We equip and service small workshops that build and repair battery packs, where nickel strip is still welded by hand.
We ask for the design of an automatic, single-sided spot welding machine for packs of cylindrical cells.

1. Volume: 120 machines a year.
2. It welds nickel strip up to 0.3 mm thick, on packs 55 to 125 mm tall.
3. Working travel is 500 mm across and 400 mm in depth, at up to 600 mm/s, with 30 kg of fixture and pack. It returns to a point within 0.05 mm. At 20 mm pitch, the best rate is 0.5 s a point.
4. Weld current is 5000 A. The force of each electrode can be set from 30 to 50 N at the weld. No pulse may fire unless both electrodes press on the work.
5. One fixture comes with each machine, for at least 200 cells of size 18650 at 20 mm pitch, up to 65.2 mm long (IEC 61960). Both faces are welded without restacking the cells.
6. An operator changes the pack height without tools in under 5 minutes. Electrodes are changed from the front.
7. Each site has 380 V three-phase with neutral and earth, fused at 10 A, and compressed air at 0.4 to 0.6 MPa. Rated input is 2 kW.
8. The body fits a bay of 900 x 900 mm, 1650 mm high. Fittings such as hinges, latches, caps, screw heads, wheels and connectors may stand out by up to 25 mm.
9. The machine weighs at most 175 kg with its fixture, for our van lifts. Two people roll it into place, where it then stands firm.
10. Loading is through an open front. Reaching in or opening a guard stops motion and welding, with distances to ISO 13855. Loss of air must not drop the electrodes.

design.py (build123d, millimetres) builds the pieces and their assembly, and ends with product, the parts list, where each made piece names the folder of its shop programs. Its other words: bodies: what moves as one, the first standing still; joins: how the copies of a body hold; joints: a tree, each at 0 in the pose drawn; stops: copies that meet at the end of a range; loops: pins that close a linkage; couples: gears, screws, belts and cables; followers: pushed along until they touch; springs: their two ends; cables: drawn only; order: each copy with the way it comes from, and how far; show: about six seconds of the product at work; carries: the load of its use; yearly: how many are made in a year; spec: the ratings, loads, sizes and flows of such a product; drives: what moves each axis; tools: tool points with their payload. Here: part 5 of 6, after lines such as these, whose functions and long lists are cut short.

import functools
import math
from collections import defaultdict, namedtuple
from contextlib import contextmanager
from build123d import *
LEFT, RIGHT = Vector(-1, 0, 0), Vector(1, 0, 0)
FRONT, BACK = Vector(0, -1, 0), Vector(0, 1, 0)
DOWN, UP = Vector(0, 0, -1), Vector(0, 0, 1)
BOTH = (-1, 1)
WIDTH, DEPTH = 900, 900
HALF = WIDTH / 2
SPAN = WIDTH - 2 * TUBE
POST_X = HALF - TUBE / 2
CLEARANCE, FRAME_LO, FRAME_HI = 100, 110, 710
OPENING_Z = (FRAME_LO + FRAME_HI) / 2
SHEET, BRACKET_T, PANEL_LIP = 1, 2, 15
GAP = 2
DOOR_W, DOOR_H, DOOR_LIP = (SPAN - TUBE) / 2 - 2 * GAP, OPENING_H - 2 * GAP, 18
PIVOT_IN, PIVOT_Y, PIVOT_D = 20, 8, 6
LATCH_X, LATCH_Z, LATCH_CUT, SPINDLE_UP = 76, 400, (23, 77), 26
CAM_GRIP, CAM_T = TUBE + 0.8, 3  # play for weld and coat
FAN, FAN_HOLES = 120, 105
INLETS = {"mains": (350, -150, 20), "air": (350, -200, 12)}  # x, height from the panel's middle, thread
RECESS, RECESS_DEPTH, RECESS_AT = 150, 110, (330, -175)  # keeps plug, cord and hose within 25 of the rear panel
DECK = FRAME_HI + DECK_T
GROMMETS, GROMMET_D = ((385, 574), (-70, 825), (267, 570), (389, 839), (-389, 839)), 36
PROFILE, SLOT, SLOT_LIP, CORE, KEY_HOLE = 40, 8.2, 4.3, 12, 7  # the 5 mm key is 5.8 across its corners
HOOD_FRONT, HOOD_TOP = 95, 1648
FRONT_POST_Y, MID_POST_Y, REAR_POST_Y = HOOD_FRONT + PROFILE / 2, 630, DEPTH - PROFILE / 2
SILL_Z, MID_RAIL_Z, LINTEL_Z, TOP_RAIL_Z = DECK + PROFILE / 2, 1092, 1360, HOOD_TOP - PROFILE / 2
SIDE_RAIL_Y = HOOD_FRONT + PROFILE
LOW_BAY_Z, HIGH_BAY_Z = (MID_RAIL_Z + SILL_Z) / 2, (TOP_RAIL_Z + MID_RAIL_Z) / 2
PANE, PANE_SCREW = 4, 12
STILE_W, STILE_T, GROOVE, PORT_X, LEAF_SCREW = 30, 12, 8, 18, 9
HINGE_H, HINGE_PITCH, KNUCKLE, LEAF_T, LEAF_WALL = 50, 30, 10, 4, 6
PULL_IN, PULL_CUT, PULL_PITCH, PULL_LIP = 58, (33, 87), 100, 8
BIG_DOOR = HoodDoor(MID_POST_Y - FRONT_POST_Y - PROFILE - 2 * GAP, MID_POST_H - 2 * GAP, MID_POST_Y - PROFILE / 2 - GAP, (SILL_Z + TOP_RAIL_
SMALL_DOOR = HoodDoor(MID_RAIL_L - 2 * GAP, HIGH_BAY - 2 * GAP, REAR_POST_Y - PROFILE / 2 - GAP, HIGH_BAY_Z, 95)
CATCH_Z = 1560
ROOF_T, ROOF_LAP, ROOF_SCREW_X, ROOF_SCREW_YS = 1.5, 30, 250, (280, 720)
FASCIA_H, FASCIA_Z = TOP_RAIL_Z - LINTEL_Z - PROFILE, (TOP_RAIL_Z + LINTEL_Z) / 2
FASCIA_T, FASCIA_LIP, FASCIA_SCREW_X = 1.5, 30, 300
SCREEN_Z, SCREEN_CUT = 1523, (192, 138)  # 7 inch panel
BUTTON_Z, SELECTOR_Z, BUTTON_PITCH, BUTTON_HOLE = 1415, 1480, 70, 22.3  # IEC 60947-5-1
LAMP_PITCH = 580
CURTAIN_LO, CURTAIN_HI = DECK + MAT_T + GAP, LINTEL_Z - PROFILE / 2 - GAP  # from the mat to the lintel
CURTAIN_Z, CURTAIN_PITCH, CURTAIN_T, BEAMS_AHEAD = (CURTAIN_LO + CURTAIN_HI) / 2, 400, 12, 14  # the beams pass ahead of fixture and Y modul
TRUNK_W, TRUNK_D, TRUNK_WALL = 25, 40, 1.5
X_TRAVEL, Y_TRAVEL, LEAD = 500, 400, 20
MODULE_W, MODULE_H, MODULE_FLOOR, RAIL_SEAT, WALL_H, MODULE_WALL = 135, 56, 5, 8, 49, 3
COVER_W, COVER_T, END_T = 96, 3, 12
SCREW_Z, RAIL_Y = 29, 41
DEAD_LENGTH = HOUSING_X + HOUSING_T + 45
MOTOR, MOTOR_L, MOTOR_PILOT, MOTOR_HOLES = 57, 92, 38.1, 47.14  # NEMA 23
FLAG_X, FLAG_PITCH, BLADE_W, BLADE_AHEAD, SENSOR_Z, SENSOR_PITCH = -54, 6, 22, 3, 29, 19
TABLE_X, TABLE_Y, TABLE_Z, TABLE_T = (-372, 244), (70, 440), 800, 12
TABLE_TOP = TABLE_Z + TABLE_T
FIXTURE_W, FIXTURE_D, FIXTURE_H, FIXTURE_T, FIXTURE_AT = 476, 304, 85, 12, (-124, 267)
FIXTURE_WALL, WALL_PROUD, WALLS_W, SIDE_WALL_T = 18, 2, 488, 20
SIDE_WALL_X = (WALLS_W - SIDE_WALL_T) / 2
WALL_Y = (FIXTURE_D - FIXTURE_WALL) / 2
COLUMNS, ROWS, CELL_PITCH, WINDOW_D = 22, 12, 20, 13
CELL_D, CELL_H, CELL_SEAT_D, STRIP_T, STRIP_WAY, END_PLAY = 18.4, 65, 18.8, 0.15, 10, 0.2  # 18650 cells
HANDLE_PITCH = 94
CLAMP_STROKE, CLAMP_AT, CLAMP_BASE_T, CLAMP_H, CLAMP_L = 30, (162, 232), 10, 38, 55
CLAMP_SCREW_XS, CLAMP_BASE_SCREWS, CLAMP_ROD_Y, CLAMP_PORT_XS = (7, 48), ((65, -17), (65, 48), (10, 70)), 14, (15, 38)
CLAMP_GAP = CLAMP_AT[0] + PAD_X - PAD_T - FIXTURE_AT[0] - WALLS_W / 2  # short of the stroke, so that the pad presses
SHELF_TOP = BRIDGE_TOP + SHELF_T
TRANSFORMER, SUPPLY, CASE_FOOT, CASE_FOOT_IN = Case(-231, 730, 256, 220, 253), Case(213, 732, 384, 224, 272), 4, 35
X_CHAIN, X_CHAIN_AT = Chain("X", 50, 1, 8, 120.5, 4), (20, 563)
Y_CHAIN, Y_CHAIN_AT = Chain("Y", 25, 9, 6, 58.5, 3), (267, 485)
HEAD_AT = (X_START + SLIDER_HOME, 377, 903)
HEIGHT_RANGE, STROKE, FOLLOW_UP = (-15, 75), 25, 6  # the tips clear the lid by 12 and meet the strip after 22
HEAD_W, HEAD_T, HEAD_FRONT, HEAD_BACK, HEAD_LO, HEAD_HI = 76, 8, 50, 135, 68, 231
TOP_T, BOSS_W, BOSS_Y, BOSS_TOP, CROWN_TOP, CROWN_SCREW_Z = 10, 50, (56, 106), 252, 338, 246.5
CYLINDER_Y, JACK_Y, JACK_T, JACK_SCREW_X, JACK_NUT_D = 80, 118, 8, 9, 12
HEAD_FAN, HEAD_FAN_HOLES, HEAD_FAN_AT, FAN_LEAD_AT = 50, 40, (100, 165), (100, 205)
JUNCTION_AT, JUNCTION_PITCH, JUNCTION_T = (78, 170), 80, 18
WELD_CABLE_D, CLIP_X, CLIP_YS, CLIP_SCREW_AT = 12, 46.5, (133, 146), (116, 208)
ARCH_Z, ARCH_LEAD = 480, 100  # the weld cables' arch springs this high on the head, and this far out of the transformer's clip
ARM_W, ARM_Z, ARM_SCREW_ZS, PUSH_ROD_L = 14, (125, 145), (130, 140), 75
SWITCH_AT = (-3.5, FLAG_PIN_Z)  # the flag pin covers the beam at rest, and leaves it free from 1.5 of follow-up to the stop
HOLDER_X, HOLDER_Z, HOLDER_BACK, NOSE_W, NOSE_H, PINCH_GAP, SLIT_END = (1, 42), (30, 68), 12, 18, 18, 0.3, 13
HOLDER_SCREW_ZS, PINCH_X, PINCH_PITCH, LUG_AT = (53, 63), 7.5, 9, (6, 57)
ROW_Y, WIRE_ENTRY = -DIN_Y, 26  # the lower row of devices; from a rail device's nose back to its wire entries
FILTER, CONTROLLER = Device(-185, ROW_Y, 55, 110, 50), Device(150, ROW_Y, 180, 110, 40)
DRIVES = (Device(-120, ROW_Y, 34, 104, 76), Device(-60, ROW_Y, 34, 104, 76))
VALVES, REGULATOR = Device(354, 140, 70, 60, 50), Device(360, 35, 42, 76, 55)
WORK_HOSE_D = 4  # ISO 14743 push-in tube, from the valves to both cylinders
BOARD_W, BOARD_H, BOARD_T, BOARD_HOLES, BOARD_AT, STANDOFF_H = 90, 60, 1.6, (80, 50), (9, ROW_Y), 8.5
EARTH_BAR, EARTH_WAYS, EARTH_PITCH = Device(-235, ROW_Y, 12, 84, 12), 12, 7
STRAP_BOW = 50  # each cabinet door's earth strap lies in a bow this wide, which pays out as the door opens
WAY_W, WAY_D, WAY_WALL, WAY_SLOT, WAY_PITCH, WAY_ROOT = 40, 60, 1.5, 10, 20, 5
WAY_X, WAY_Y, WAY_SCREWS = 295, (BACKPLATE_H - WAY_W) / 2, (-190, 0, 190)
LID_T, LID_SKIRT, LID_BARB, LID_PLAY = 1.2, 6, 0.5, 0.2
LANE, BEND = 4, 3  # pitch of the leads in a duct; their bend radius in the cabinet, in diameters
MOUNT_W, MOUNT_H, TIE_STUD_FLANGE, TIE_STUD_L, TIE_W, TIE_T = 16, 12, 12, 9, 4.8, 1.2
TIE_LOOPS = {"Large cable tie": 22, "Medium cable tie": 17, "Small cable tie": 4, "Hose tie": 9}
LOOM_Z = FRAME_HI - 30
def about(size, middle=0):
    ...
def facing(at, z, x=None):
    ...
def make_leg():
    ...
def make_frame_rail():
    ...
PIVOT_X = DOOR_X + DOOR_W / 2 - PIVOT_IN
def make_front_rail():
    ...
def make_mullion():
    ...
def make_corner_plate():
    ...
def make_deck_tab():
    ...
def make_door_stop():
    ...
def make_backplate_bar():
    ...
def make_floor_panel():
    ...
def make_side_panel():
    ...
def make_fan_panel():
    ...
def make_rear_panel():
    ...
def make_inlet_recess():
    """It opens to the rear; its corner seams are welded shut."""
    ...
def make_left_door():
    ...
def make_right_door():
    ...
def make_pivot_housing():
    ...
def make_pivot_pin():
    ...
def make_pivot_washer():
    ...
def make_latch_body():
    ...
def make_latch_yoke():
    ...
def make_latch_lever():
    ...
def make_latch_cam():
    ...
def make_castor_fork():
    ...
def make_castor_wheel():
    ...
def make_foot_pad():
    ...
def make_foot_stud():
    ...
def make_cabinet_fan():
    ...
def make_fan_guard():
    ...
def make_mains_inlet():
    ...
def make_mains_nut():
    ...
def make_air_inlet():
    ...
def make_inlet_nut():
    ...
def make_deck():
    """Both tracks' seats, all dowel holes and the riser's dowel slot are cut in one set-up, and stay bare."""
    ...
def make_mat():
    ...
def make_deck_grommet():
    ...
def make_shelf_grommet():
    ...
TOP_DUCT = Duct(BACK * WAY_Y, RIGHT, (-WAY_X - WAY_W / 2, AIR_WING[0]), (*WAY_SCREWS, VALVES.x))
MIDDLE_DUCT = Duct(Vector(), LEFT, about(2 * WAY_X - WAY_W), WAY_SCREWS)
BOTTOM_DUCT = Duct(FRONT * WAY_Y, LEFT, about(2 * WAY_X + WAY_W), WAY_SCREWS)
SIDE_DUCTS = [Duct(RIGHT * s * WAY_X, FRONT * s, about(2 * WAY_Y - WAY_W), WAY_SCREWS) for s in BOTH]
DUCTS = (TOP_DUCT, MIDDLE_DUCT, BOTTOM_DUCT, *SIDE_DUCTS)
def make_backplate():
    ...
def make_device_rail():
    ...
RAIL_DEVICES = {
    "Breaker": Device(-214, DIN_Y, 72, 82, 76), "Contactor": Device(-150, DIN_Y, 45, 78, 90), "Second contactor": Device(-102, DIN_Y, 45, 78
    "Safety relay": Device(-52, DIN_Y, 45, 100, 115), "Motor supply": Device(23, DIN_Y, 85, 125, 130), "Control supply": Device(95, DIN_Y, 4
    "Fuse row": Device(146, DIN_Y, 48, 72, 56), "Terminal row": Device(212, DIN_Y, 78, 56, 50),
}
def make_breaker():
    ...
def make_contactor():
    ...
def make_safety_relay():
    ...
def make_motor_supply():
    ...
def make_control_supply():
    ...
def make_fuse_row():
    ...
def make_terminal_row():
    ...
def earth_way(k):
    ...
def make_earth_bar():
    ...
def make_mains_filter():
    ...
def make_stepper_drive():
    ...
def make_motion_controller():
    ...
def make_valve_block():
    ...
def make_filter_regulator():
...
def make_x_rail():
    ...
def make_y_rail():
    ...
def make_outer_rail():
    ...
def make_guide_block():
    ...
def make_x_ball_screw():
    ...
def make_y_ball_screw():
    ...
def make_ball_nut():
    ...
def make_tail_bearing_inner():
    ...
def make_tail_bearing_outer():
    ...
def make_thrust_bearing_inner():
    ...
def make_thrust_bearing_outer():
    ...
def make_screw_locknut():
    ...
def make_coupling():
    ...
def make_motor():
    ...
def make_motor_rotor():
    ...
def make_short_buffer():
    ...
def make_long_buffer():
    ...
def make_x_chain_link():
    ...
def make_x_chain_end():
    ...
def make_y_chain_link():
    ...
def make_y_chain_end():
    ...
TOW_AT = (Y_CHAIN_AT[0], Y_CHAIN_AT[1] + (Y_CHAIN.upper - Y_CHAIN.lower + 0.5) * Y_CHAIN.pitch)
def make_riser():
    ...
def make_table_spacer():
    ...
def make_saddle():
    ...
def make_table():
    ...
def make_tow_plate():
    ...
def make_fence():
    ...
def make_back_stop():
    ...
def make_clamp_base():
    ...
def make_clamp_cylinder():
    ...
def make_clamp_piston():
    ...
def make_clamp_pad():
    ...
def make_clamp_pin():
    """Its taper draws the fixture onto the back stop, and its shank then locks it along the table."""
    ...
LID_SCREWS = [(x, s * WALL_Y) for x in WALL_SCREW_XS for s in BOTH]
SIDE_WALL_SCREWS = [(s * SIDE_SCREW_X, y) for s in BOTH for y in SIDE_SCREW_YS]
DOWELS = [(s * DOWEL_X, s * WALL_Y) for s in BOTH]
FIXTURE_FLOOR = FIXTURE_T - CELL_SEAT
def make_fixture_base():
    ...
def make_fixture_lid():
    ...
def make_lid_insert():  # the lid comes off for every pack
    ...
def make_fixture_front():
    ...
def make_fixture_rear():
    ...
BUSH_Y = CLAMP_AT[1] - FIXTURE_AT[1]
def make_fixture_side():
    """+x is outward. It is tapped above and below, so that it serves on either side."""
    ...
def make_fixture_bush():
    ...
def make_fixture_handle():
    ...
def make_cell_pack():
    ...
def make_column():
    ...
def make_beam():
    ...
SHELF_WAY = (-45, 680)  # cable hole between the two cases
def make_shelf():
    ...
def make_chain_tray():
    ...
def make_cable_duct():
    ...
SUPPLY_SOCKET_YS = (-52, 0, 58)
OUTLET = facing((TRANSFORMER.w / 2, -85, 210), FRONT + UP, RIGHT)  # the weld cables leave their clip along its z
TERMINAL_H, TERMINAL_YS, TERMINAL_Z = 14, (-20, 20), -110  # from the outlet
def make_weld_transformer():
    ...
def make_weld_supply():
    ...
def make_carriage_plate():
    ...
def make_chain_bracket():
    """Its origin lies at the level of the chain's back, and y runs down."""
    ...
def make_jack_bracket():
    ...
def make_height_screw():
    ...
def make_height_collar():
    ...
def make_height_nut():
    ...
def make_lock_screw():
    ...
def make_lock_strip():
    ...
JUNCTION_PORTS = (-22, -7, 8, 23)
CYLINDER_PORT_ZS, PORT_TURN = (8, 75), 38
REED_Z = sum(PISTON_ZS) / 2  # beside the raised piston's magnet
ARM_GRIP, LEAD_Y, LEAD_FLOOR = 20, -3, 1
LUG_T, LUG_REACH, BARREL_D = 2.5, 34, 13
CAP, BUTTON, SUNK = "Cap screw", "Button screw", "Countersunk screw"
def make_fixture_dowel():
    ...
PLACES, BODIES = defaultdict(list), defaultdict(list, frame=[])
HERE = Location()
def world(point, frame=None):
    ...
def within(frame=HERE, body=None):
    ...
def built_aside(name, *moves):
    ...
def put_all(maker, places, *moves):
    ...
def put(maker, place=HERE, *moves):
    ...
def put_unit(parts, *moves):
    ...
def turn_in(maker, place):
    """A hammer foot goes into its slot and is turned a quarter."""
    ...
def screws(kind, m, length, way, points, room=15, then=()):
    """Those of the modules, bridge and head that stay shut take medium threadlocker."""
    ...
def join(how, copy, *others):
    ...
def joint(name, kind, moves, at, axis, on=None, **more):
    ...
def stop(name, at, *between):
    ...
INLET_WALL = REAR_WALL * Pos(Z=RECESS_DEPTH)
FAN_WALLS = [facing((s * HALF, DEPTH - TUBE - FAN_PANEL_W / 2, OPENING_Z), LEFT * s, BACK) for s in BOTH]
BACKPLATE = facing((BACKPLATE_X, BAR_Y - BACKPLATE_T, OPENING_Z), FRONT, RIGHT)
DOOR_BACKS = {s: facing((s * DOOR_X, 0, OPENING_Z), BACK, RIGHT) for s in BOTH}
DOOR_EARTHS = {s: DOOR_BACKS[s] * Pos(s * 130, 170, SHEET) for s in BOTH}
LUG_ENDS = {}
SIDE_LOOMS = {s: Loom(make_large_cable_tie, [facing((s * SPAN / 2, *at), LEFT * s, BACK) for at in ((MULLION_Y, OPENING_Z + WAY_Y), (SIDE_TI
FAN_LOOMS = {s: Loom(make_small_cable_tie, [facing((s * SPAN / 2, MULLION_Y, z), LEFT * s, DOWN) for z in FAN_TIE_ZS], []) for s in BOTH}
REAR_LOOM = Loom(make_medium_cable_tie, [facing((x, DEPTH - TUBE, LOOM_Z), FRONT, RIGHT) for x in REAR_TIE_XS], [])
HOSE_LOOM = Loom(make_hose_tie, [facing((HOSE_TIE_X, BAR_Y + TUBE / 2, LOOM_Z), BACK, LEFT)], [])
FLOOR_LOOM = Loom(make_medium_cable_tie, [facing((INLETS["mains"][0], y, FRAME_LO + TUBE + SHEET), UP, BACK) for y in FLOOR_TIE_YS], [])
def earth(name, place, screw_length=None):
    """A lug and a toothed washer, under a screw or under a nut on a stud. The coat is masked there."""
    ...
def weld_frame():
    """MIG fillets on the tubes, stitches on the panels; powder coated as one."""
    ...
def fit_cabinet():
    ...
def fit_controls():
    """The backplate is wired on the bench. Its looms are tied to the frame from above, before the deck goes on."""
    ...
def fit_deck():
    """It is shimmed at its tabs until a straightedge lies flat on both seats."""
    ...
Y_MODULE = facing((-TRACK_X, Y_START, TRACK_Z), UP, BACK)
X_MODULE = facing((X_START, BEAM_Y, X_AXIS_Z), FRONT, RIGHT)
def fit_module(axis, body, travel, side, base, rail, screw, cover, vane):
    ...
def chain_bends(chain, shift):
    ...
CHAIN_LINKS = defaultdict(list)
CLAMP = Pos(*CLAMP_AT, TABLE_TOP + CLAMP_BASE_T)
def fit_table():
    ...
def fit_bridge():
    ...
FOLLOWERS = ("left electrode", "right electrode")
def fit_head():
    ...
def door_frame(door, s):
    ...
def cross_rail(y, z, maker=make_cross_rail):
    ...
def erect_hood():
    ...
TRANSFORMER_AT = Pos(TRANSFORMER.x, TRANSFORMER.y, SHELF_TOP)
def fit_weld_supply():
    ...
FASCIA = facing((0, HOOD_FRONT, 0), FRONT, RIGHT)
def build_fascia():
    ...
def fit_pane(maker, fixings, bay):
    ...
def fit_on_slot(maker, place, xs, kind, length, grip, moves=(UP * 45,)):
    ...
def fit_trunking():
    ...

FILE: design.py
def close_hood():
    cross_rail(REAR_POST_Y, TOP_RAIL_Z)
    cross_rail(FRONT_POST_Y, LINTEL_Z)
    cross_rail(FRONT_POST_Y, TOP_RAIL_Z)
    for k, s in enumerate(BOTH, 1):
        for post, y in (("Front post", FRONT_POST_Y), ("Rear post", REAR_POST_Y)):
            join("press", put(make_post_cap, Pos(s * POST_X, y, HOOD_TOP), UP * 20), f"{post}-{k}")
    for s in BOTH:
        for x in about(2 * FASCIA_SCREW_X):
            turn_in(make_slot_nut, facing((x, FRONT_POST_Y, FASCIA_Z + s * FASCIA_H / 2), DOWN * s, RIGHT))
    with within(FASCIA), built_aside("fascia", UP * 160):
        build_fascia()
    for s in BOTH:
        screws(BUTTON, 5, 10, UP * s, [(x, FRONT_POST_Y, FASCIA_Z + s * (FASCIA_H / 2 - FASCIA_T)) for x in about(2 * FASCIA_SCREW_X)])
    fit_on_slot(make_work_lamp, facing((0, SIDE_RAIL_Y, LINTEL_Z), BACK, RIGHT), about(LAMP_PITCH), BUTTON, 12, 2)
    fit_trunking()
    for s in BOTH:
        fit_on_slot(make_light_curtain, facing((s * SPAN / 2, FRONT_POST_Y, CURTAIN_Z), LEFT * s, DOWN * s), about(CURTAIN_PITCH), CAP, 16, 6, (UP * 10, BACK * 150))
        fit_pane(make_side_pane, SIDE_FIXINGS, facing((s * HALF, (MID_POST_Y + REAR_POST_Y) / 2, LOW_BAY_Z), RIGHT * s, BACK * s))
    fit_pane(make_lower_rear_pane, LOW_FIXINGS, facing((0, DEPTH, LOW_BAY_Z), BACK, LEFT))
    fit_pane(make_upper_rear_pane, HIGH_FIXINGS, facing((0, DEPTH, HIGH_BAY_Z), BACK, LEFT))
    for x, y in ROOF_SCREWS:
        turn_in(make_slot_nut, facing((x, y, HOOD_TOP), UP, BACK if abs(x) == POST_X else RIGHT))
    put(make_roof, Pos(Z=HOOD_TOP), UP * 20)
    screws(BUTTON, 5, 10, DOWN, [(x, y, HOOD_TOP + ROOF_T) for x, y in ROOF_SCREWS])


HOOD_DOOR_SWING, CABINET_DOOR_SWING = 175, 142

def hang_hood_door(name, door, s, hinge_stile, stile, rail, pane):
    catch_y = s * (door.z - CATCH_Z)
    with within(facing((door.w + GAP, catch_y, -PROFILE / 2), LEFT, FRONT)):
        turn_in(make_slot_nut, HERE)
        catch = put(make_door_catch, HERE, UP * 20)
        screws(CAP, 5, 30, DOWN, [(0, 0, 20)])
    with within(body=name), built_aside(name, UP * 40):
        put(hinge_stile)
        put_all(rail, [facing((door.w / 2, t * door.h / 2), UP, FRONT * t) for t in BOTH], RIGHT * 30)
        screws(SUNK, 4, 40, RIGHT, [(0, y, -STILE_T / 2) for y in about(door.h - 2 * PORT_X)])
        put(pane, Pos(Z=-(STILE_T + PANE) / 2), RIGHT * door.w)
        put(stile, facing((door.w, 0), UP, LEFT), RIGHT * 30)
        screws(SUNK, 4, 40, LEFT, [(door.w, y, -STILE_T / 2) for y in about(door.h - 2 * PORT_X)])
        put(make_door_pull, Pos(door.w - PULL_IN, 0, (PANE - STILE_T) / 2), UP * 30)
        screws(BUTTON, 3, 8, UP, [(door.w - PULL_IN, y, -(STILE_T + PANE) / 2) for y in about(PULL_PITCH)])
        strike = put(make_strike_plate, Pos(door.w - 10, catch_y, -STILE_T - STRIKE_T), DOWN * 20)
        join("glue", strike, f"{stile.name}-{len(PLACES[stile.name])}")
        for y in hinge_ys(door):
            put_unit([(make_post_leaf, Pos(-GAP / 2, y), "frame"), (make_door_leaf, Pos(-GAP / 2, y))], UP * 20)
        leaf_ys = [y for middle in hinge_ys(door) for y in about(HINGE_PITCH, middle)]
        screws(SUNK, 4, 10, DOWN, [(LEAF_SCREW, y, LEAF_T) for y in leaf_ys])
    screws(SUNK, 5, 12, DOWN, [(POST_LEAF_X - GAP / 2, y, LEAF_T) for y in leaf_ys])
    joint(name, "hinge", name, (-GAP / 2, 0, KNUCKLE / 2), FRONT, range=[0, HOOD_DOOR_SWING])
    stop(name, 0, strike, catch)


def hang_cabinet_door(side, s, leaf):
    name, latch = f"{side} cabinet door", f"{side} latch"
    pivots = [(t, facing((s * PIVOT_X, PIVOT_Y, OPENING_Z + t * DOOR_H / 2), UP * t, RIGHT)) for t in BOTH]
    spindle = (s * LATCH_X, 0, LATCH_Z + SPINDLE_UP)
    with within(body=name):
        with built_aside(name, FRONT * 40):
            door = put(leaf, DOOR_BACKS[s])
            for _, pivot in pivots:
                join("weld", put(make_pivot_housing, pivot, BACK * 30), door)
            join("weld", put(make_earth_stud, DOOR_EARTHS[s], BACK * 30), door)
            earth(name, DOOR_EARTHS[s])
        put(make_pivot_washer, pivots[0][1], FRONT * 30)
        for t, pivot in pivots:
            put(make_pivot_pin, pivot, DOWN * t * 60, BACK * 70 + LEFT * s * 60, UP * 560)
        with within(facing((s * LATCH_X, 0, LATCH_Z), FRONT, RIGHT)):
            put_unit([(make_latch_body, HERE), (make_latch_lever, Pos(Y=SPINDLE_UP), latch)], UP * 60)
            put(make_latch_yoke, Pos(Y=-10), DOWN * 80)
            screws(BUTTON, 4, 8, UP, [(0, -10, -20)], 80)
        with within(facing(spindle, BACK, LEFT * s), latch):
            put(make_latch_cam, Pos(Z=CAM_GRIP), UP * 60)
            screws(BUTTON, 5, 12, DOWN, [(0, 0, CAM_GRIP + CAM_T)], 60)
        joint(latch, "hinge", latch, spindle, FRONT * s, range=[0, 90])
    joint(name, "hinge", name, (s * PIVOT_X, PIVOT_Y, OPENING_Z), UP * s, range=[0, CABINET_DOOR_SWING], after={latch: 90})
    stop(name, 0, door, f"Door stop-{BOTH.index(s) + 1}")


def load_fixture():
    with built_aside("fixture", FRONT * 440):
        base = put(make_fixture_base)
        put(make_fixture_front, Pos(0, -WALL_Y, FIXTURE_T), UP * 20)
        put(make_fixture_rear, Pos(0, WALL_Y, FIXTURE_T) * Rot(Z=180), UP * 80)
        for s in BOTH:
            with built_aside(f"fixture side {BOTH.index(s) + 1}", UP * 80), within(facing((s * SIDE_WALL_X, 0, FIXTURE_H / 2), UP * s, RIGHT * s)):
                side = put(make_fixture_side)
                join("press", put(make_fixture_bush, facing((SIDE_WALL_T / 2, BUSH_Y, 0), RIGHT), RIGHT * 30), side)
        screws(SUNK, 4, 25, UP, LID_SCREWS + SIDE_WALL_SCREWS)
        for (x, y), wall in zip(DOWELS, ("Fixture front-1", "Fixture rear-1")):
            join("glue", put(make_fixture_dowel, Pos(x, y, FIXTURE_H - FIXTURE_T - 11), UP * 20), wall)
        put_all(make_lid_insert, [Pos(x, y, FIXTURE_H - FIXTURE_T) for x, y in LID_SCREWS], UP * 20)
        with within(facing((0, -WALL_Y - FIXTURE_WALL / 2 - WALL_PROUD, FIXTURE_H / 2), FRONT, RIGHT)):
            put(make_fixture_handle, HERE, UP * 20)
            screws(CAP, 5, 25, DOWN, [(x, 0, 8) for x in about(HANDLE_PITCH)])
        put(make_cell_pack, Pos(Z=FIXTURE_FLOOR + STRIP_T), UP * 90)
        put(make_fixture_lid, facing((0, 0, FIXTURE_H), DOWN, RIGHT), UP * 30)
        screws(SUNK, 4, 20, DOWN, [(x, y, FIXTURE_H) for x, y in LID_SCREWS])
    join("rests", base, "Table-1")  # it is lifted out and turned over by hand


weld_frame()
fit_cabinet()
fit_controls()
hang_cabinet_door("left", -1, make_left_door)
hang_cabinet_door("right", 1, make_right_door)
fit_deck()
with within(Y_MODULE):
    fit_module("Y", "table", Y_TRAVEL, -1, make_y_base, make_y_rail, make_y_ball_screw, make_y_cover, make_y_flag)
fit_table()
fit_bridge()
with within(X_MODULE):
    fit_module("X", "carriage", X_TRAVEL, 1, make_x_base, make_x_rail, make_x_ball_screw, make_x_cover, make_x_flag)
with within(Pos(HEAD_AT)):
    fit_head()
erect_hood()
fit_weld_supply()
close_hood()
for hand, sign in (("left", -1), ("right", 1)):
    with within(door_frame(BIG_DOOR, sign)):
        hang_hood_door(f"{hand} long door", BIG_DOOR, sign, make_long_hinge_stile, make_long_stile, make_long_door_rail, make_long_door_pane)
    with within(door_frame(SMALL_DOOR, sign)):
        hang_hood_door(f"{hand} short door", SMALL_DOOR, sign, make_short_hinge_stile, make_short_stile, make_short_door_rail, make_short_door_pane)
with within(Pos(*FIXTURE_AT, TABLE_TOP), "table"):
    load_fixture()


# ---------------------------------------------------------------- Cables and hoses

CABLES = []
LEAD_BLACK, LEAD_GREY, LEAD_RED, HOSE = "black rubber", "grey plastic", "red plastic", "black plastic"
On = namedtuple("On", "body at")


def rounded(d, way):
    """Through these corners, each rounded to four diameters where there is room, and to three in the cabinet. A plain point lies on the frame."""
    bodies, points = zip(*((p.body, Vector(p.at)) if isinstance(p, On) else ("frame", Vector(p)) for p in way))
    legs = [b - a for a, b in zip(points, points[1:])]
    through = [[bodies[0], points[0], legs[0].normalized()]]
    for body, point, before, after in zip(bodies[1:], points[1:], legs, legs[1:]):
        room = min((0.9 if leg is legs[0] or leg is legs[-1] else 0.48) * leg.length for leg in (before, after))
        tangent = d * math.tan(math.radians(before.get_angle(after) / 2))
        cut = BEND * tangent if point.Z < FRAME_HI else min(4 * tangent, room)
        for leg, s in ((before, -1), (after, 1)) if cut > 0.5 else ((after, 0),):
            through.append([body, point + leg.normalized() * cut * s, leg.normalized()])
    return through + [[bodies[-1], points[-1], legs[-1].normalized()]]


def cable(d, finish, *way, arching_to=()):
    CABLES.append({"d": d, "finish": finish, "through": rounded(d, way) + (rounded(d, arching_to) if arching_to else [])})


# A lead's end, on the backplate: a terminal on a device's "front", one on the "side" that faces its duct, or a duct's open "mouth"
End = namedtuple("End", "at duct kind")
TOP_MOUTHS = {s: End(TOP_DUCT.at + RIGHT * x, TOP_DUCT, "mouth") for s, x in zip(BOTH, TOP_DUCT.ends)}
BOTTOM_MOUTH = End(BOTTOM_DUCT.at + RIGHT * BOTTOM_DUCT.ends[1], BOTTOM_DUCT, "mouth")
GROMMET_LOOMS = ([], [SIDE_LOOMS[-1], REAR_LOOM], [HOSE_LOOM], [SIDE_LOOMS[1]], [SIDE_LOOMS[-1]])
UNDER_SHELF, UNDER_ROOF = MID_RAIL_Z - 30, 1596
LANES_WIDE, LANES_HIGH = int(WAY_W - 2 * WAY_WALL) // LANE, (WAY_D - LID_SKIRT - WAY_ROOT) // LANE
LANES_TAKEN, SLOTS_TAKEN = [set() for _ in range(LANES_HIGH)], []


def on_device(device, x, y, high):
    return Vector(device.x + x, device.y + y, device.d + high)


def off_duct(at, duct):
    return (at - duct.at).dot(UP.cross(duct.along))


def rail_terminal(name, s, x=0):
    device = RAIL_DEVICES[name]
    return End(on_device(device, x, s * device.h / 2, -WIRE_ENTRY), TOP_DUCT if s > 0 else MIDDLE_DUCT, "side")


def front_terminal(at):
    """It is wired to the nearest duct; on the wing, to the top one."""
    return End(at, TOP_DUCT if at.X > WAY_X else min(DUCTS, key=lambda duct: abs(off_duct(at, duct))), "front")


def terminal(device, x, y, high=10):
    return front_terminal(on_device(device, x, y, high))


def board_plug(x, y):
    return front_terminal(Vector(BOARD_AT[0] + x, BOARD_AT[1] + y, STANDOFF_H + BOARD_T))


def toward_duct(end):
    return UP.cross(end.duct.along) * -math.copysign(1, off_duct(end.at, end.duct))


def slot_at(end, x):
    return end.duct.at + end.duct.along * x - toward_duct(end) * WAY_W / 2


def take_slot(d, end):
    """How far along its duct a lead turns in: at a slot nearby that holds few leads, or a bend's radius outside the mouth."""
    x = end.at.dot(end.duct.along)
    if end.kind == "mouth":
        return x + math.copysign(BEND * d + LANE, x)
    reach = WAY_PITCH * (1.5 if d <= LANE else 0.5)
    nearby = [slot for slot in duct_slots(end.duct) if abs(slot - x) <= reach and abs(abs(slot) - WAY_X) > WAY_W]
    best = min(nearby, key=lambda slot: abs(slot - x) + WAY_SLOT * SLOTS_TAKEN.count(slot_at(end, slot)))
    SLOTS_TAKEN.append(slot_at(end, best))
    return best


def terminal_drop(d, end, x, height):
    """The corners from a terminal through an S-bend into its slot, and how far the lead must run on from there to turn along the duct."""
    if end.kind == "mouth":
        return [], 0
    r, way, slot = BEND * d + 0.5, toward_duct(end), slot_at(end, x) + UP * height
    points, start = [end.at], end.at
    if end.kind == "front":  # those from further back pass over those ahead
        points.append(end.at + UP * max(height - end.at.Z, r + (slot - end.at).dot(way) / 8))
        start = points[-1] + way * r
    ahead = (slot - start).dot(way)
    aside = slot - start - way * ahead
    angle = math.acos(max(0, 1 - aside.length / (2 * r)))
    run, cut = 2 * r * math.sin(angle), r * math.tan(angle / 2)
    start += way * max(0, ahead - run)
    if cut > 0.5:
        points += [start + way * cut, start + aside + way * (run - cut)]
    return points, max(0, run - ahead) + BEND * d


def squares(lanes, points):
    """The squares of the lanes' grid that a lead covers, seen from the doors."""
    def span(a, b):
        half = (lanes - 1) * LANE / 2
        return range(round(min(a, b) - half) // LANE, round(max(a, b) + half) // LANE + 1)
    return {(x, y) for a, b in zip(points, points[1:]) for x in span(a.X, b.X) for y in span(a.Y, b.Y)}


def duct_run(start, end, xs, side, offset):
    """The corners of a line that keeps this far off the ducts' middle. Two level ducts are joined by the one at the side."""
    first, link, last = (duct.at + UP.cross(duct.along) * offset for duct in (start.duct, side, end.duct))
    if start.duct is end.duct:
        turns = []
    elif start.duct.along.dot(end.duct.along):
        turns = [first + link, last + link]
    else:
        turns = [first + last]
    return [first + start.duct.along * xs[0], *turns, last + end.duct.along * xs[1]]


def in_ducts(d, start, end, side=None):  # leads that cross aren't drawn bending round each other
    """A lead's corners from end to end, in a lane near its terminals' height where it crosses few others."""
    ends, lanes, side = (start, end), math.ceil(d / LANE), side or SIDE_DUCTS[start.at.X + end.at.X > 0]
    xs = [take_slot(d, at) for at in ends]
    straight_across = start.duct is end.duct and abs(xs[1] - xs[0]) < 2 * BEND * d
    if straight_across:
        xs[0] = xs[1]
    slots = [slot_at(at, x) for at, x in zip(ends, xs)]
    runs = [duct_run(start, end, xs, side, (k + (lanes - LANES_WIDE) / 2) * LANE) for k in range(LANES_WIDE - lanes + 1)]
    runs = runs[1:-1] if lanes == 2 else runs  # their bends keep off the ducts' corners
    covers = [squares(lanes, [slots[0], *run, slots[1]]) for run in runs]
    rooms = [((run[0] - slots[0]).length, (run[-1] - slots[1]).length) for run in runs]
    choices = []
    for layer in range(LANES_HIGH - lanes + 1):
        height, layers = WAY_ROOT + (layer + lanes / 2) * LANE, LANES_TAKEN[layer:layer + lanes]
        (first, first_needs), (last, last_needs) = (terminal_drop(d, at, x, height) for at, x in zip(ends, xs))
        climb = abs(max(start.at.Z, end.at.Z) - height)
        for run, cover, room in zip(runs, covers, rooms):
            if straight_across or (room[0] >= first_needs and room[1] >= last_needs):
                crossings = sum(len(cover & taken) for taken in layers)
                choices.append((crossings + lanes * climb / LANE, cover, layers, first, [] if straight_across else run, height, last))
    _, cover, layers, first, run, height, last = min(choices, key=lambda choice: choice[0])
    for taken in layers:
        taken.update(cover)
    return [world(p, BACKPLATE) for p in (*first, *(corner + UP * height for corner in run), *last[::-1])]


def tied(d, loom):
    """Through a loom's ties, as near to the mounts as the leads already in them allow."""
    radius = TIE_LOOPS[loom.tie.name] / 2
    grid = [k / 4 - radius for k in range(round(8 * radius))]
    inside = [(y, z) for z in grid for y in grid if math.hypot(y, z) < radius - d / 2 - 0.1]
    y, z = next(at for at in inside if all(math.dist(at, other) >= (d + other_d) / 2 for other, other_d in loom.leads))
    loom.leads.append(((y, z), d))
    return [world((s * (BEND * d + TIE_W), y, MOUNT_H + TIE_T / 2 + radius + z), place) for place in loom.places for s in BOTH]


def jumper(d, start, end, finish=LEAD_GREY):
    cable(d, finish, *in_ducts(d, start, end))


def from_inlets(d, end, side=None):
    """Forward along the floor, and into the bottom duct."""
    return [*tied(d, FLOOR_LOOM)[::-1], *in_ducts(d, BOTTOM_MOUTH, end, side)]


def to_deck(d, start, grommet, lane, z):
    """Out of the top duct, under the bearer, along the frame and up through a grommet."""
    x, y = (g + v for g, v in zip(GROMMETS[grommet], lane))
    way = in_ducts(d, start, TOP_MOUTHS[math.copysign(1, x)])
    for loom in GROMMET_LOOMS[grommet]:
        ties = tied(d, loom)
        if loom is HOSE_LOOM:  # it rises behind the bearer
            way.append(Vector(way[-1].X, ties[0].Y, way[-1].Z))
        way += ties
    return [*way, (x, y, way[-1].Z), (x, y, z)]


def to_shelf(d, start, lane, z):
    """Up beside the right rear post, along the trunking under the shelf and through its grommet."""
    way = to_deck(d, start, 3, lane, MID_RAIL_Z + lane[0])
    x, y = (g + v for g, v in zip(SHELF_WAY, lane))
    return [*way, (x, *way[-1][1:]), (x, y, UNDER_SHELF + lane[1]), (x, y, z)]


def to_fascia(d, start, lane, x=None):
    """In trunking up the left rear post and forward under the roof; then across, as far as x."""
    side, front, z = (TRUNK_D - SPAN) / 2 + lane[1], SIDE_RAIL_Y + TRUNK_D / 2 + lane[1], TOP_RAIL_Z + lane[0]
    return [*to_deck(d, start, 4, lane, z), (side, 785, z), (side, front, z), *([(x, front, z)] if x else [])]


def along_chain(chain, lane):
    links = CHAIN_LINKS[chain]
    return [world((-chain.pitch, lane, 0), links[0][1])] + [On(body, world((chain.pitch, lane, 0), place)) for body, place in links]


def on_head(body, *points):
    return [On(body, Vector(HEAD_AT) + p) for p in points]


def wire_cabinet():
    mains, air = (world((x, y), INLET_WALL) for x, y, _ in INLETS.values())
    cable(10, LEAD_BLACK, mains + FRONT * 8, mains + FRONT * 45, *from_inlets(10, rail_terminal("Breaker", 1), SIDE_DUCTS[0]))
    inlet, outlet = (on_device(REGULATOR, s * REGULATOR.w / 2, 5, -30) for s in BOTH)
    cable(6, HOSE, air, air + FRONT * 30, *from_inlets(6, End(inlet, SIDE_DUCTS[1], "side")))
    manifold = on_device(VALVES, VALVES.w / 2, 10, -38)
    cable(6, HOSE, *(world(p, BACKPLATE) for p in (outlet, *((manifold.X + 25, at.Y, at.Z) for at in (outlet, manifold)), manifold)))
    jumper(7, rail_terminal("Breaker", -1), terminal(FILTER, 0, 38))
    jumper(7, terminal(FILTER, 0, -38), rail_terminal("Contactor", 1))
    jumper(6, terminal(FILTER, 0, -45), rail_terminal("Control supply", -1))
    jumper(7, rail_terminal("Contactor", -1), rail_terminal("Second contactor", 1))
    jumper(6, rail_terminal("Second contactor", -1, 12), rail_terminal("Motor supply", -1))
    jumper(3, rail_terminal("Control supply", 1, -13), rail_terminal("Fuse row", 1, -20), LEAD_RED)
    jumper(3, rail_terminal("Control supply", 1, 13), rail_terminal("Terminal row", 1, -36))  # 0 V
    loads = (terminal(CONTROLLER, 75, 37), rail_terminal("Safety relay", 1, -19), terminal(DRIVES[0], 0, 10), *(rail_terminal("Terminal row", -1, x) for x in (0, 30)), rail_terminal("Safety relay", 1, 19))
    for k, load in enumerate(loads):
        jumper(4, rail_terminal("Fuse row", -1, 8 * k - 20), load)
    jumper(4, terminal(DRIVES[0], 0, 10), terminal(DRIVES[1], 0, 10))  # logic supply
    for x, contactor in ((-19, "Contactor"), (-11, "Second contactor")):  # coil and mirror contact
        jumper(4, rail_terminal("Safety relay", -1, x), rail_terminal(contactor, 1, 17))
    jumper(4, rail_terminal("Safety relay", -1, 19), terminal(CONTROLLER, 0, 37))  # the valves' supply, and the relay's state
    jumper(4, rail_terminal("Safety relay", -1, 11), board_plug(-27, -21))
    jumper(4, terminal(CONTROLLER, 0, -20), board_plug(22, 21))
    for x, end in ((-36, board_plug(-22, 21)), (-30, board_plug(0, 21)), (-24, terminal(CONTROLLER, 75, 22))):  # firing switches, reed switch
        jumper(4, rail_terminal("Terminal row", -1, x), end)
    for k, (drive, s) in enumerate(zip(DRIVES, BOTH)):
        jumper(4, rail_terminal("Safety relay", -1, 4 * s), terminal(drive, 0, 44))  # quick stop and both torque-off channels
        jumper(6, rail_terminal("Motor supply", 1, 17 * s), terminal(drive, 0, -44))
        jumper(5, terminal(CONTROLLER, -75, 20 * s), terminal(drive, 0, 34))
        jumper(4, terminal(CONTROLLER, 0, -37 + 8 * k), terminal(VALVES, 18 * s, 23, -8))
        fan = world((-FAN / 2 + 1, 0, SHEET + 25), FAN_WALLS[k])
        for pole, (finish, end) in enumerate(((LEAD_RED, fan + UP), (LEAD_BLACK, fan + DOWN)), 1):
            start = rail_terminal("Terminal row", -1, 6 * s * pole)
            cable(1.6, finish, *in_ducts(1.6, start, TOP_MOUTHS[s]), *tied(1.6, FAN_LOOMS[s]), end + LEFT * 20 * s, end)


def wire_axes():
    x_socket, y_socket = (world((travel + DEAD_LENGTH + END_T + 62, -MOTOR / 2 - 8, SCREW_Z), module) for travel, module in ((X_TRAVEL, X_MODULE), (Y_TRAVEL, Y_MODULE)))
    for d, y, k in ((7, -26, 0), (5, 0, 1)):  # motor, encoder
        cable(d, LEAD_BLACK, *to_deck(d, terminal(DRIVES[0], 0, y), 0, (9 * k - 4, -6), 925), x_socket + RIGHT * 9 * k)
        cable(d, LEAD_BLACK, *to_deck(d, terminal(DRIVES[1], 0, y), 1, (0, 9 * k - 1), y_socket.Z), y_socket + BACK * 9 * k)
    for k, (along_x, along_y) in enumerate(zip(sensor_xs(X_TRAVEL), sensor_xs(Y_TRAVEL))):
        tail = world((along_y, -MODULE_W / 2 - 3.5, SENSOR_Z - 8), Y_MODULE)
        way = to_deck(3, terminal(CONTROLLER, 75, -37 + 5 * k), 1, (10 - 4 * k, -9), DECK + 16)
        cable(3, LEAD_BLACK, *way, *((tail.X + 20 - 4 * k, y, DECK + 5) for y in (740, tail.Y + 25)), (tail.X, tail.Y, DECK + 5), tail)
        tail = world((along_x, MODULE_W / 2 + 3.5, SENSOR_Z - 8), X_MODULE)
        way = to_shelf(3, terminal(CONTROLLER, 75, -22 + 5 * k), (-7, 3.5 * k - 7), SHELF_TOP + 20)
        cable(3, LEAD_BLACK, *way, (-92, 608, SHELF_TOP + 14), (-92, 582, tail.Z + 3), (-92 + math.copysign(25, tail.X), 582, tail.Z), (tail.X, 582, tail.Z), tail)
    for s, port in zip(BOTH, CLAMP_PORT_XS):
        x, throttle = Y_CHAIN_AT[0] + 4 * s, world((port, 0, CLAMP_H + 9), CLAMP)
        loop = [(x, TOW_AT[1] + 32, TABLE_Z - 13), (x, TOW_AT[1] + 32, TABLE_TOP + 16), (x - 20, 340, throttle.Z + 6), throttle + BACK * 50, throttle]
        cable(WORK_HOSE_D, HOSE, *to_deck(WORK_HOSE_D, terminal(VALVES, -18, 10 * s, -6), 2, (4 * s, 0), DECK + 18), *along_chain(Y_CHAIN, 4 * s), *(On("table", p) for p in loop))


def to_head(d, start, lane, chain_lane):
    chain = along_chain(X_CHAIN, chain_lane)
    mouth = chain[0]
    return [*to_shelf(d, start, lane, mouth.Z), (-84, 625, mouth.Z), (-84, mouth.Y, mouth.Z), *chain, On("carriage", chain[-1].at + LEFT * X_CHAIN.pitch)]

def wire_head():
    """From the chain's end, hoses and cable hang in free loops for the height setting."""
    for s, z in zip(BOTH, CYLINDER_PORT_ZS):
        behind, port = (world((0, reach, z), Pos(0, CYLINDER_Y, BOSS_TOP) * Rot(Z=PORT_TURN)) for reach in (48, 23))
        cable(WORK_HOSE_D, HOSE, *to_head(WORK_HOSE_D, terminal(VALVES, 18, 10 * s, -6), (2.5 * s, -11), 10 * s), arching_to=on_head("head", behind + LEFT * 40, behind, port))
    (y, z), face = JUNCTION_AT, -HEAD_W / 2 - JUNCTION_T
    inlet = Vector(face + JUNCTION_T / 2, y, z + JUNCTION_PITCH / 2 + 5)
    cable(5, LEAD_BLACK, *to_head(5, rail_terminal("Terminal row", 1, 0), (7, -7), 0), arching_to=on_head("head", inlet + UP * 45, inlet))  # eight cores
    switches, fan, reed = ([(face + 6, y, z + at), (face - 18, y, z + at)] for at in JUNCTION_PORTS[:3])
    fork = Vector(0, LEAD_Y, ARM_SCREW_ZS[1])
    cable(4, LEAD_BLACK, *on_head("head", *switches, (-50, 45, 225)), arching_to=on_head("ram", fork + UP * 100, fork))
    for s in BOTH:
        cable(4, LEAD_BLACK, *on_head("ram", fork, fork + RIGHT * 14 * s, (14 * s, LEAD_Y, SWITCH_AT[1] + 3.5)))  # three cores
    cable(4, LEAD_BLACK, *on_head("head", *fan, (face - 18, *FAN_LEAD_AT), (24, *FAN_LEAD_AT), (24, FAN_LEAD_AT[0], HEAD_FAN_AT[1] + HEAD_FAN / 2)))  # two cores
    cable(4, LEAD_BLACK, *on_head("head", *reed, *((*p, BOSS_TOP + REED_Z) for p in ((-60, 122), (-20, 122), (-15, 72)))))  # two cores
    sweeps = ((-49, 95, 50), (60, CLIP_YS[0] - 6, 40)), ((64, CLIP_YS[1], 40),)
    for s, name, sweep, y in zip(BOTH, FOLLOWERS, sweeps, CLIP_YS):  # loose under the head, where they flex with the stroke; 600 of each arches between the two clips
        barrel, across = BARREL_D / 2 + 0.5, y - sum(CLIP_YS) / 2
        lug = (s * (HOLDER_X[1] + barrel), LUG_AT[0] + LUG_REACH, LUG_AT[1])
        clipped = [(CLIP_X - HEAD_W / 2, across, z) for z in (ARCH_LEAD, -18)]
        bolted = [(TERMINAL_H + barrel, s * TERMINAL_YS[1], TERMINAL_Z + LUG_REACH + z) for z in (12, 0)]
        landing = [world(p, TRANSFORMER_AT * OUTLET) for p in clipped + bolted]
        cable(WELD_CABLE_D, LEAD_BLACK, *on_head(name, lug), *on_head("head", *sweep, (CLIP_X, y, 180), (CLIP_X, y, ARCH_Z)), arching_to=landing)
    sockets = [Vector(SUPPLY.x - SUPPLY.w / 2 - 12, SUPPLY.y + y, SHELF_TOP + 80) for y in SUPPLY_SOCKET_YS]
    cable(8, LEAD_BLACK, *to_shelf(8, rail_terminal("Second contactor", -1, -12), (0, 0), sockets[0].Z), sockets[0])
    for s, start in zip(BOTH, (board_plug(25, -21), terminal(CONTROLLER, 75, 0))):  # fire; ready and alarm
        end = sockets[1] + UP * 3 * s
        cable(4, LEAD_BLACK, *to_shelf(4, start, (2.5 * s, 9), end.Z), end + LEFT * 40, end)
    link = sockets[1] + FRONT * 6
    cable(4, LEAD_GREY, *to_shelf(4, terminal(CONTROLLER, -75, -37), (-7.5, 5.5), link.Z), link + LEFT * 40, link)  # RS-485: weld schedules from the touchscreen
    cable(12, LEAD_BLACK, sockets[2], (TRANSFORMER.x + TRANSFORMER.w / 2 + 12, sockets[2].Y, sockets[2].Z))


def wire_hood():
    behind = HOOD_FRONT + 90

    def drop(d, start, lane, end):
        cable(d, LEAD_BLACK, *to_fascia(d, start, lane, end[0]), (end[0], behind, end[2]), end)

    *buttons, emergency = [(x, HOOD_FRONT + 45, BUTTON_Z) for x in BUTTON_XS]
    left, right = [(x, HOOD_FRONT + 45, SELECTOR_Z) for x in SELECTOR_XS]
    drop(6, terminal(CONTROLLER, -75, 37), (-4.5, 3.5), (50, HOOD_FRONT + 36, SCREEN_Z - 40))
    drop(6, terminal(CONTROLLER, 75, 10), (4.5, 3.5), right)
    drop(5, rail_terminal("Safety relay", 1, 11), (4.5, 10.5), emergency)
    drop(4, rail_terminal("Terminal row", 1, 30), (-4.5, 10.5), (250, SIDE_RAIL_Y + 20, LINTEL_Z))
    for a, b in zip((left, *buttons), (*buttons, right)):
        cable(4, LEAD_GREY, a, (a[0], behind - 15, a[2]), (b[0], behind - 15, b[2]), b)
    for s in BOTH:
        top = Vector(s * (SPAN - CURTAIN_T) / 2, FRONT_POST_Y + 6.5, CURTAIN_HI - 8)
        cable(4, LEAD_BLACK, *to_fascia(4, rail_terminal("Safety relay", 1, 4 * s), (4.5 * s, -3.5), 395 if s > 0 else None), top + (0, 26, 170), top + BACK * 26, top)
    catches = [Vector(s * (POST_X - 10), door.y - door.w + 14, CATCH_Z) for s, door in ((-1, SMALL_DOOR), (-1, BIG_DOOR), (1, BIG_DOOR), (1, SMALL_DOOR))]
    a, b, c, d = ([at, Vector(math.copysign(400, at.X), at.Y, at.Z)] for at in catches)
    low, high = UP * (UNDER_ROOF - CATCH_Z), UP * (TOP_RAIL_Z - CATCH_Z)
    cable(4, LEAD_GREY, *to_deck(4, rail_terminal("Safety relay", 1, -11), 4, (-4.5, -10.5), UNDER_ROOF), a[1] + low, *a[::-1])  # the four switches in a chain, on two tested channels
    cable(4, LEAD_GREY, *a, a[1] + low, b[1] + low, *b[::-1])
    cable(4, LEAD_GREY, *b, *((x, SIDE_RAIL_Y + 9.5, TOP_RAIL_Z - 4.5) for x in about(800)), *c[::-1])
    cable(4, LEAD_GREY, *c, c[1] + high, *((SPAN / 2 + 7, y, TOP_RAIL_Z) for y in (210, 610)), d[1] + high, *d[::-1])  # in the top rail's slot


def wire_earths():
    """One conductor to each way of the bar; the cords of the three supplies bring theirs to the last three."""
    green, ways = "#9fc020 plastic", (terminal(EARTH_BAR, 0, earth_way(k), 0) for k in range(EARTH_WAYS))
    inlet = world(INLETS["mains"][:2], INLET_WALL)
    beside = LUG_ENDS["main"][1] + FRONT * RECESS_DEPTH  # round the inlets' recess
    cable(3, green, inlet + FRONT * 8, inlet + FRONT * 25, *from_inlets(3, next(ways)))
    cable(3, green, *LUG_ENDS["main"], beside, beside + RIGHT * 110, *from_inlets(3, next(ways)))
    jumper(3, terminal(FILTER, 0, 48), next(ways), green)
    way, (lug, behind_lug) = in_ducts(3, next(ways), TOP_MOUTHS[-1]), LUG_ENDS["deck"]
    cable(3, green, *way, (way[-1].X, behind_lug.Y + 20, LOOM_Z), behind_lug, lug)
    cable(3, green, *to_shelf(3, next(ways), (7, 5), SHELF_TOP + 22), *LUG_ENDS["shelf"][::-1])
    cable(3, green, *to_fascia(3, next(ways), (4.5, -10.5), LUG_ENDS["fascia"][0].X), LUG_ENDS["fascia"][1] + (0, 36, 15), *LUG_ENDS["fascia"][::-1])
    for name, lane in (("post", (11.5, 0)), ("rail", (-11.5, 0))):  # the two profiles along which the weld supply's cord runs
        cable(3, green, *to_deck(3, next(ways), 3, lane, LUG_ENDS[name][1].Z - 40), *LUG_ENDS[name][::-1])
    for s, door in zip(BOTH, ("left cabinet door", "right cabinet door")):
        bow = LUG_ENDS["floor", s][1] + LEFT * s * STRAP_BOW
        cable(3, green, *LUG_ENDS["floor", s], bow, bow + FRONT * 20, arching_to=[On(door, p) for p in LUG_ENDS[door][::-1]])


wire_cabinet()
wire_axes()
wire_head()
wire_hood()
wire_earths()


# ---------------------------------------------------------------- The machine at work

def axes_at(x, y):
    """Both axes, and the links of their chains."""
    pose = {"X": x, "Y": y}
    for chain, shift in ((X_CHAIN, x), (Y_CHAIN, -y)):
        for k, (now, drawn) in enumerate(zip(chain_bends(chain, shift), chain_bends(chain, 0)), 1):
            pose[f"{chain.name} chain {k}"] = round(now - drawn, 3)
    return pose


def traverse(start, end, speed=600, stride=5):
    (x0, y0), (x1, y1) = start, end
    count = round(max(abs(x1 - x0), abs(y1 - y0)) / stride)
    return [{"move": axes_at(x0 + (x1 - x0) * k / count, y0 + (y1 - y0) * k / count), "seconds": stride / speed, "steady": True} for k in range(1, count + 1)]


def weld_cycle():
    """Clamp, weld six cells, run both axes out to their ends, bring the table forward with the head parked beside the fixture, and unclamp."""
    weld = [{"move": {"stroke": STROKE}, "seconds": 0.2}, {"move": {"stroke": 0}, "seconds": 0.2}]
    cells = [(CELL_PITCH * i, CELL_PITCH * j) for i, j in ((0, 0), (1, 0), (2, 0), (2, 1), (2, 2), (3, 2))]
    show = [{"move": {"clamp": CLAMP_GAP, **axes_at(0, 0)}, "seconds": 0.4}, *weld]
    for start, end in zip(cells, cells[1:]):
        show += traverse(start, end, 200) + weld
    far = (X_TRAVEL, Y_TRAVEL)
    return show + traverse(cells[-1], far, 400) + traverse(far, (X_TRAVEL, 0), 400) + [{"move": {"clamp": 0}, "seconds": 0.4}]


if __name__ == "__main__":
    def copies(name, shape):
        return [place * shape for place in PLACES[name]]

    assembly = Compound(children=[
        *copies("Leg", make_leg()),  # Leg
        *copies("Frame rail", make_frame_rail()),  # Frame rail
        *copies("Front rail", make_front_rail()),  # Front rail
        *copies("Mullion", make_mullion()),  # Mullion
        *copies("Corner plate", make_corner_plate()),  # Corner plate
        *copies("Deck tab", make_deck_tab()),  # Deck tab
        *copies("Door stop", make_door_stop()),  # Door stop
        *copies("Backplate bar", make_backplate_bar()),  # Backplate bar
        *copies("Floor panel", make_floor_panel()),  # Floor panel
        *copies("Side panel", make_side_panel()),  # Side panel
        *copies("Fan panel", make_fan_panel()),  # Fan panel
        *copies("Rear panel", make_rear_panel()),  # Rear panel
        *copies("Inlet recess", make_inlet_recess()),  # Inlet recess
        *copies("Left door", make_left_door()),  # Left door
        *copies("Right door", make_right_door()),  # Right door
        *copies("Pivot housing", make_pivot_housing()),  # Pivot housing
        *copies("Pivot pin", make_pivot_pin()),  # Pivot pin
        *copies("Pivot washer", make_pivot_washer()),  # Pivot washer
        *copies("Latch body", make_latch_body()),  # Latch body
        *copies("Latch yoke", make_latch_yoke()),  # Latch yoke
        *copies("Latch lever", make_latch_lever()),  # Latch lever
        *copies("Latch cam", make_latch_cam()),  # Latch cam
        *copies("Castor fork", make_castor_fork()),  # Castor fork
        *copies("Castor wheel", make_castor_wheel()),  # Castor wheel
        *copies("Foot pad", make_foot_pad()),  # Foot pad
        *copies("Foot stud", make_foot_stud()),  # Foot stud
        *copies("Cabinet fan", make_cabinet_fan()),  # Cabinet fan
        *copies("Fan guard", make_fan_guard()),  # Fan guard
        *copies("Mains inlet", make_mains_inlet()),  # Mains inlet
        *copies("Mains nut", make_mains_nut()),  # Mains nut
        *copies("Air inlet", make_air_inlet()),  # Air inlet
        *copies("Inlet nut", make_inlet_nut()),  # Inlet nut
        *copies("Deck", make_deck()),  # Deck
        *copies("Mat", make_mat()),  # Mat
        *copies("Deck grommet", make_deck_grommet()),  # Deck grommet
        *copies("Shelf grommet", make_shelf_grommet()),  # Shelf grommet
        *copies("Backplate", make_backplate()),  # Backplate
        *copies("Device rail", make_device_rail()),  # Device rail
        *copies("Breaker", make_breaker()),  # Breaker
        *copies("Contactor", make_contactor()),  # Contactor
        *copies("Safety relay", make_safety_relay()),  # Safety relay
        *copies("Motor supply", make_motor_supply()),  # Motor supply
        *copies("Control supply", make_control_supply()),  # Control supply
        *copies("Terminal row", make_terminal_row()),  # Terminal row
        *copies("Fuse row", make_fuse_row()),  # Fuse row
        *copies("Earth bar", make_earth_bar()),  # Earth bar
        *copies("Mains filter", make_mains_filter()),  # Mains filter
        *copies("Stepper drive", make_stepper_drive()),  # Stepper drive
        *copies("Motion controller", make_motion_controller()),  # Motion controller
        *copies("Valve block", make_valve_block()),  # Valve block
        *copies("Filter regulator", make_filter_regulator()),  # Filter regulator
        *copies("Standoff", make_standoff()),  # Standoff
        *copies("Interlock board", make_interlock_board()),  # Interlock board
        *copies("Earth stud", make_earth_stud()),  # Earth stud
        *copies("Slot earth", make_slot_earth()),  # Slot earth
        *copies("Earth washer", make_earth_washer()),  # Earth washer
        *copies("Earth lug", make_earth_lug()),  # Earth lug
        *copies("Top duct", make_top_duct()),  # Top duct
        *copies("Middle duct", make_middle_duct()),  # Middle duct
        *copies("Bottom duct", make_bottom_duct()),  # Bottom duct
        *copies("Side duct", make_side_duct()),  # Side duct
        *copies("Top duct lid", make_top_duct_lid()),  # Top duct lid
        *copies("Middle duct lid", make_middle_duct_lid()),  # Middle duct lid
        *copies("Bottom duct lid", make_bottom_duct_lid()),  # Bottom duct lid
        *copies("Side duct lid", make_side_duct_lid()),  # Side duct lid
        *copies("Tie stud", make_tie_stud()),  # Tie stud
        *copies("Large cable tie", make_large_cable_tie()),  # Large cable tie
        *copies("Medium cable tie", make_medium_cable_tie()),  # Medium cable tie
        *copies("Small cable tie", make_small_cable_tie()),  # Small cable tie
        *copies("Hose tie", make_hose_tie()),  # Hose tie
        *copies("Front post", make_front_post()),  # Front post
        *copies("Rear post", make_rear_post()),  # Rear post
        *copies("Middle post", make_middle_post()),  # Middle post
        *copies("Sill", make_sill()),  # Sill
        *copies("Top rail", make_top_rail()),  # Top rail
        *copies("Middle rail", make_middle_rail()),  # Middle rail
        *copies("Cross rail", make_cross_rail()),  # Cross rail
        *copies("Rear sill", make_rear_sill()),  # Rear sill
        *copies("Sill gusset", make_sill_gusset()),  # Sill gusset
        *copies("Post cap", make_post_cap()),  # Post cap
        *copies("Slot nut", make_slot_nut()),  # Slot nut
        *copies("Double slot nut", make_double_slot_nut()),  # Double slot nut
        *copies("Pane block", make_pane_block()),  # Pane block
        *copies("Side pane", make_side_pane()),  # Side pane
        *copies("Lower rear pane", make_lower_rear_pane()),  # Lower rear pane
        *copies("Upper rear pane", make_upper_rear_pane()),  # Upper rear pane
        *copies("Long hinge stile", make_long_hinge_stile()),  # Long hinge stile
        *copies("Long stile", make_long_stile()),  # Long stile
        *copies("Long door rail", make_long_door_rail()),  # Long door rail
        *copies("Long door pane", make_long_door_pane()),  # Long door pane
        *copies("Short hinge stile", make_short_hinge_stile()),  # Short hinge stile
        *copies("Short stile", make_short_stile()),  # Short stile
        *copies("Short door rail", make_short_door_rail()),  # Short door rail
        *copies("Short door pane", make_short_door_pane()),  # Short door pane
        *copies("Door pull", make_door_pull()),  # Door pull
        *copies("Post leaf", make_post_leaf()),  # Post leaf
        *copies("Door leaf", make_door_leaf()),  # Door leaf
        *copies("Door catch", make_door_catch()),  # Door catch
        *copies("Strike plate", make_strike_plate()),  # Strike plate
        *copies("Roof", make_roof()),  # Roof
        *copies("Fascia", make_fascia()),  # Fascia
        *copies("Touchscreen", make_touchscreen()),  # Touchscreen
        *copies("Screen clip", make_screen_clip()),  # Screen clip
        *copies("Touchscreen glass", make_touchscreen_glass()),  # Touchscreen glass
        *copies("Switch body", make_switch_body()),  # Switch body
        *copies("Switch nut", make_switch_nut()),  # Switch nut
        *copies("Start button", make_start_button()),  # Start button
        *copies("Stop button", make_stop_button()),  # Stop button
        *copies("Step button", make_step_button()),  # Step button
        *copies("Reset button", make_reset_button()),  # Reset button
        *copies("Selector knob", make_selector_knob()),  # Selector knob
        *copies("Selector ring", make_selector_ring()),  # Selector ring
        *copies("Emergency stop", make_emergency_stop()),  # Emergency stop
        *copies("Stop collar", make_stop_collar()),  # Stop collar
        *copies("Work lamp", make_work_lamp()),  # Work lamp
        *copies("Light curtain", make_light_curtain()),  # Light curtain
        *copies("Post trunking", make_post_trunking()),  # Post trunking
        *copies("Roof trunking", make_roof_trunking()),  # Roof trunking
        *copies("Short trunking", make_short_trunking()),  # Short trunking
        *copies("X base", make_x_base()),  # X base
        *copies("Y base", make_y_base()),  # Y base
        *copies("X cover", make_x_cover()),  # X cover
        *copies("Y cover", make_y_cover()),  # Y cover
        *copies("End plate", make_end_plate()),  # End plate
        *copies("Motor plate", make_motor_plate()),  # Motor plate
        *copies("Bearing housing", make_bearing_housing()),  # Bearing housing
        *copies("Bearing retainer", make_bearing_retainer()),  # Bearing retainer
        *copies("Slider", make_slider()),  # Slider
        *copies("X flag", make_x_flag()),  # X flag
        *copies("Y flag", make_y_flag()),  # Y flag
        *copies("Limit sensor", make_limit_sensor()),  # Limit sensor
        *copies("Sensor guard", make_sensor_guard()),  # Sensor guard
        *copies("Guard spacer", make_guard_spacer()),  # Guard spacer
        *copies("X rail", make_x_rail()),  # X rail
        *copies("Y rail", make_y_rail()),  # Y rail
        *copies("Outer rail", make_outer_rail()),  # Outer rail
        *copies("Guide block", make_guide_block()),  # Guide block
        *copies("X ball screw", make_x_ball_screw()),  # X ball screw
        *copies("Y ball screw", make_y_ball_screw()),  # Y ball screw
        *copies("Ball nut", make_ball_nut()),  # Ball nut
        *copies("Tail bearing inner", make_tail_bearing_inner()),  # Tail bearing inner
        *copies("Tail bearing outer", make_tail_bearing_outer()),  # Tail bearing outer
        *copies("Thrust bearing inner", make_thrust_bearing_inner()),  # Thrust bearing inner
        *copies("Thrust bearing outer", make_thrust_bearing_outer()),  # Thrust bearing outer
        *copies("Screw locknut", make_screw_locknut()),  # Screw locknut
        *copies("Coupling", make_coupling()),  # Coupling
        *copies("Motor", make_motor()),  # Motor
        *copies("Motor rotor", make_motor_rotor()),  # Motor rotor
        *copies("Short buffer", make_short_buffer()),  # Short buffer
        *copies("Long buffer", make_long_buffer()),  # Long buffer
        *copies("X chain link", make_x_chain_link()),  # X chain link
        *copies("X chain end", make_x_chain_end()),  # X chain end
        *copies("Y chain link", make_y_chain_link()),  # Y chain link
        *copies("Y chain end", make_y_chain_end()),  # Y chain end
        *copies("Riser", make_riser()),  # Riser
        *copies("Table spacer", make_table_spacer()),  # Table spacer
        *copies("Saddle", make_saddle()),  # Saddle
        *copies("Table", make_table()),  # Table
        *copies("Tow plate", make_tow_plate()),  # Tow plate
        *copies("Fence", make_fence()),  # Fence
        *copies("Back stop", make_back_stop()),  # Back stop
        *copies("Clamp base", make_clamp_base()),  # Clamp base
        *copies("Clamp cylinder", make_clamp_cylinder()),  # Clamp cylinder
        *copies("Clamp piston", make_clamp_piston()),  # Clamp piston
        *copies("Clamp pad", make_clamp_pad()),  # Clamp pad
        *copies("Clamp pin", make_clamp_pin()),  # Clamp pin
        *copies("Fixture base", make_fixture_base()),  # Fixture base
        *copies("Fixture lid", make_fixture_lid()),  # Fixture lid
        *copies("Lid insert", make_lid_insert()),  # Lid insert
        *copies("Fixture front", make_fixture_front()),  # Fixture front
        *copies("Fixture rear", make_fixture_rear()),  # Fixture rear
        *copies("Fixture side", make_fixture_side()),  # Fixture side
        *copies("Fixture bush", make_fixture_bush()),  # Fixture bush
        *copies("Fixture handle", make_fixture_handle()),  # Fixture handle
        *copies("Cell pack", make_cell_pack()),  # Cell pack
        *copies("Column", make_column()),  # Column
        *copies("Beam", make_beam()),  # Beam
        *copies("Shelf", make_shelf()),  # Shelf
        *copies("Chain tray", make_chain_tray()),  # Chain tray
        *copies("Cable duct", make_cable_duct()),  # Cable duct
        *copies("Weld transformer", make_weld_transformer()),  # Weld transformer
        *copies("Weld supply", make_weld_supply()),  # Weld supply
        *copies("Carriage plate", make_carriage_plate()),  # Carriage plate
        *copies("Chain bracket", make_chain_bracket()),  # Chain bracket
        *copies("Jack bracket", make_jack_bracket()),  # Jack bracket
        *copies("Height screw", make_height_screw()),  # Height screw
        *copies("Height collar", make_height_collar()),  # Height collar
        *copies("Height nut", make_height_nut()),  # Height nut
        *copies("Lock screw", make_lock_screw()),  # Lock screw
        *copies("Lock strip", make_lock_strip()),  # Lock strip
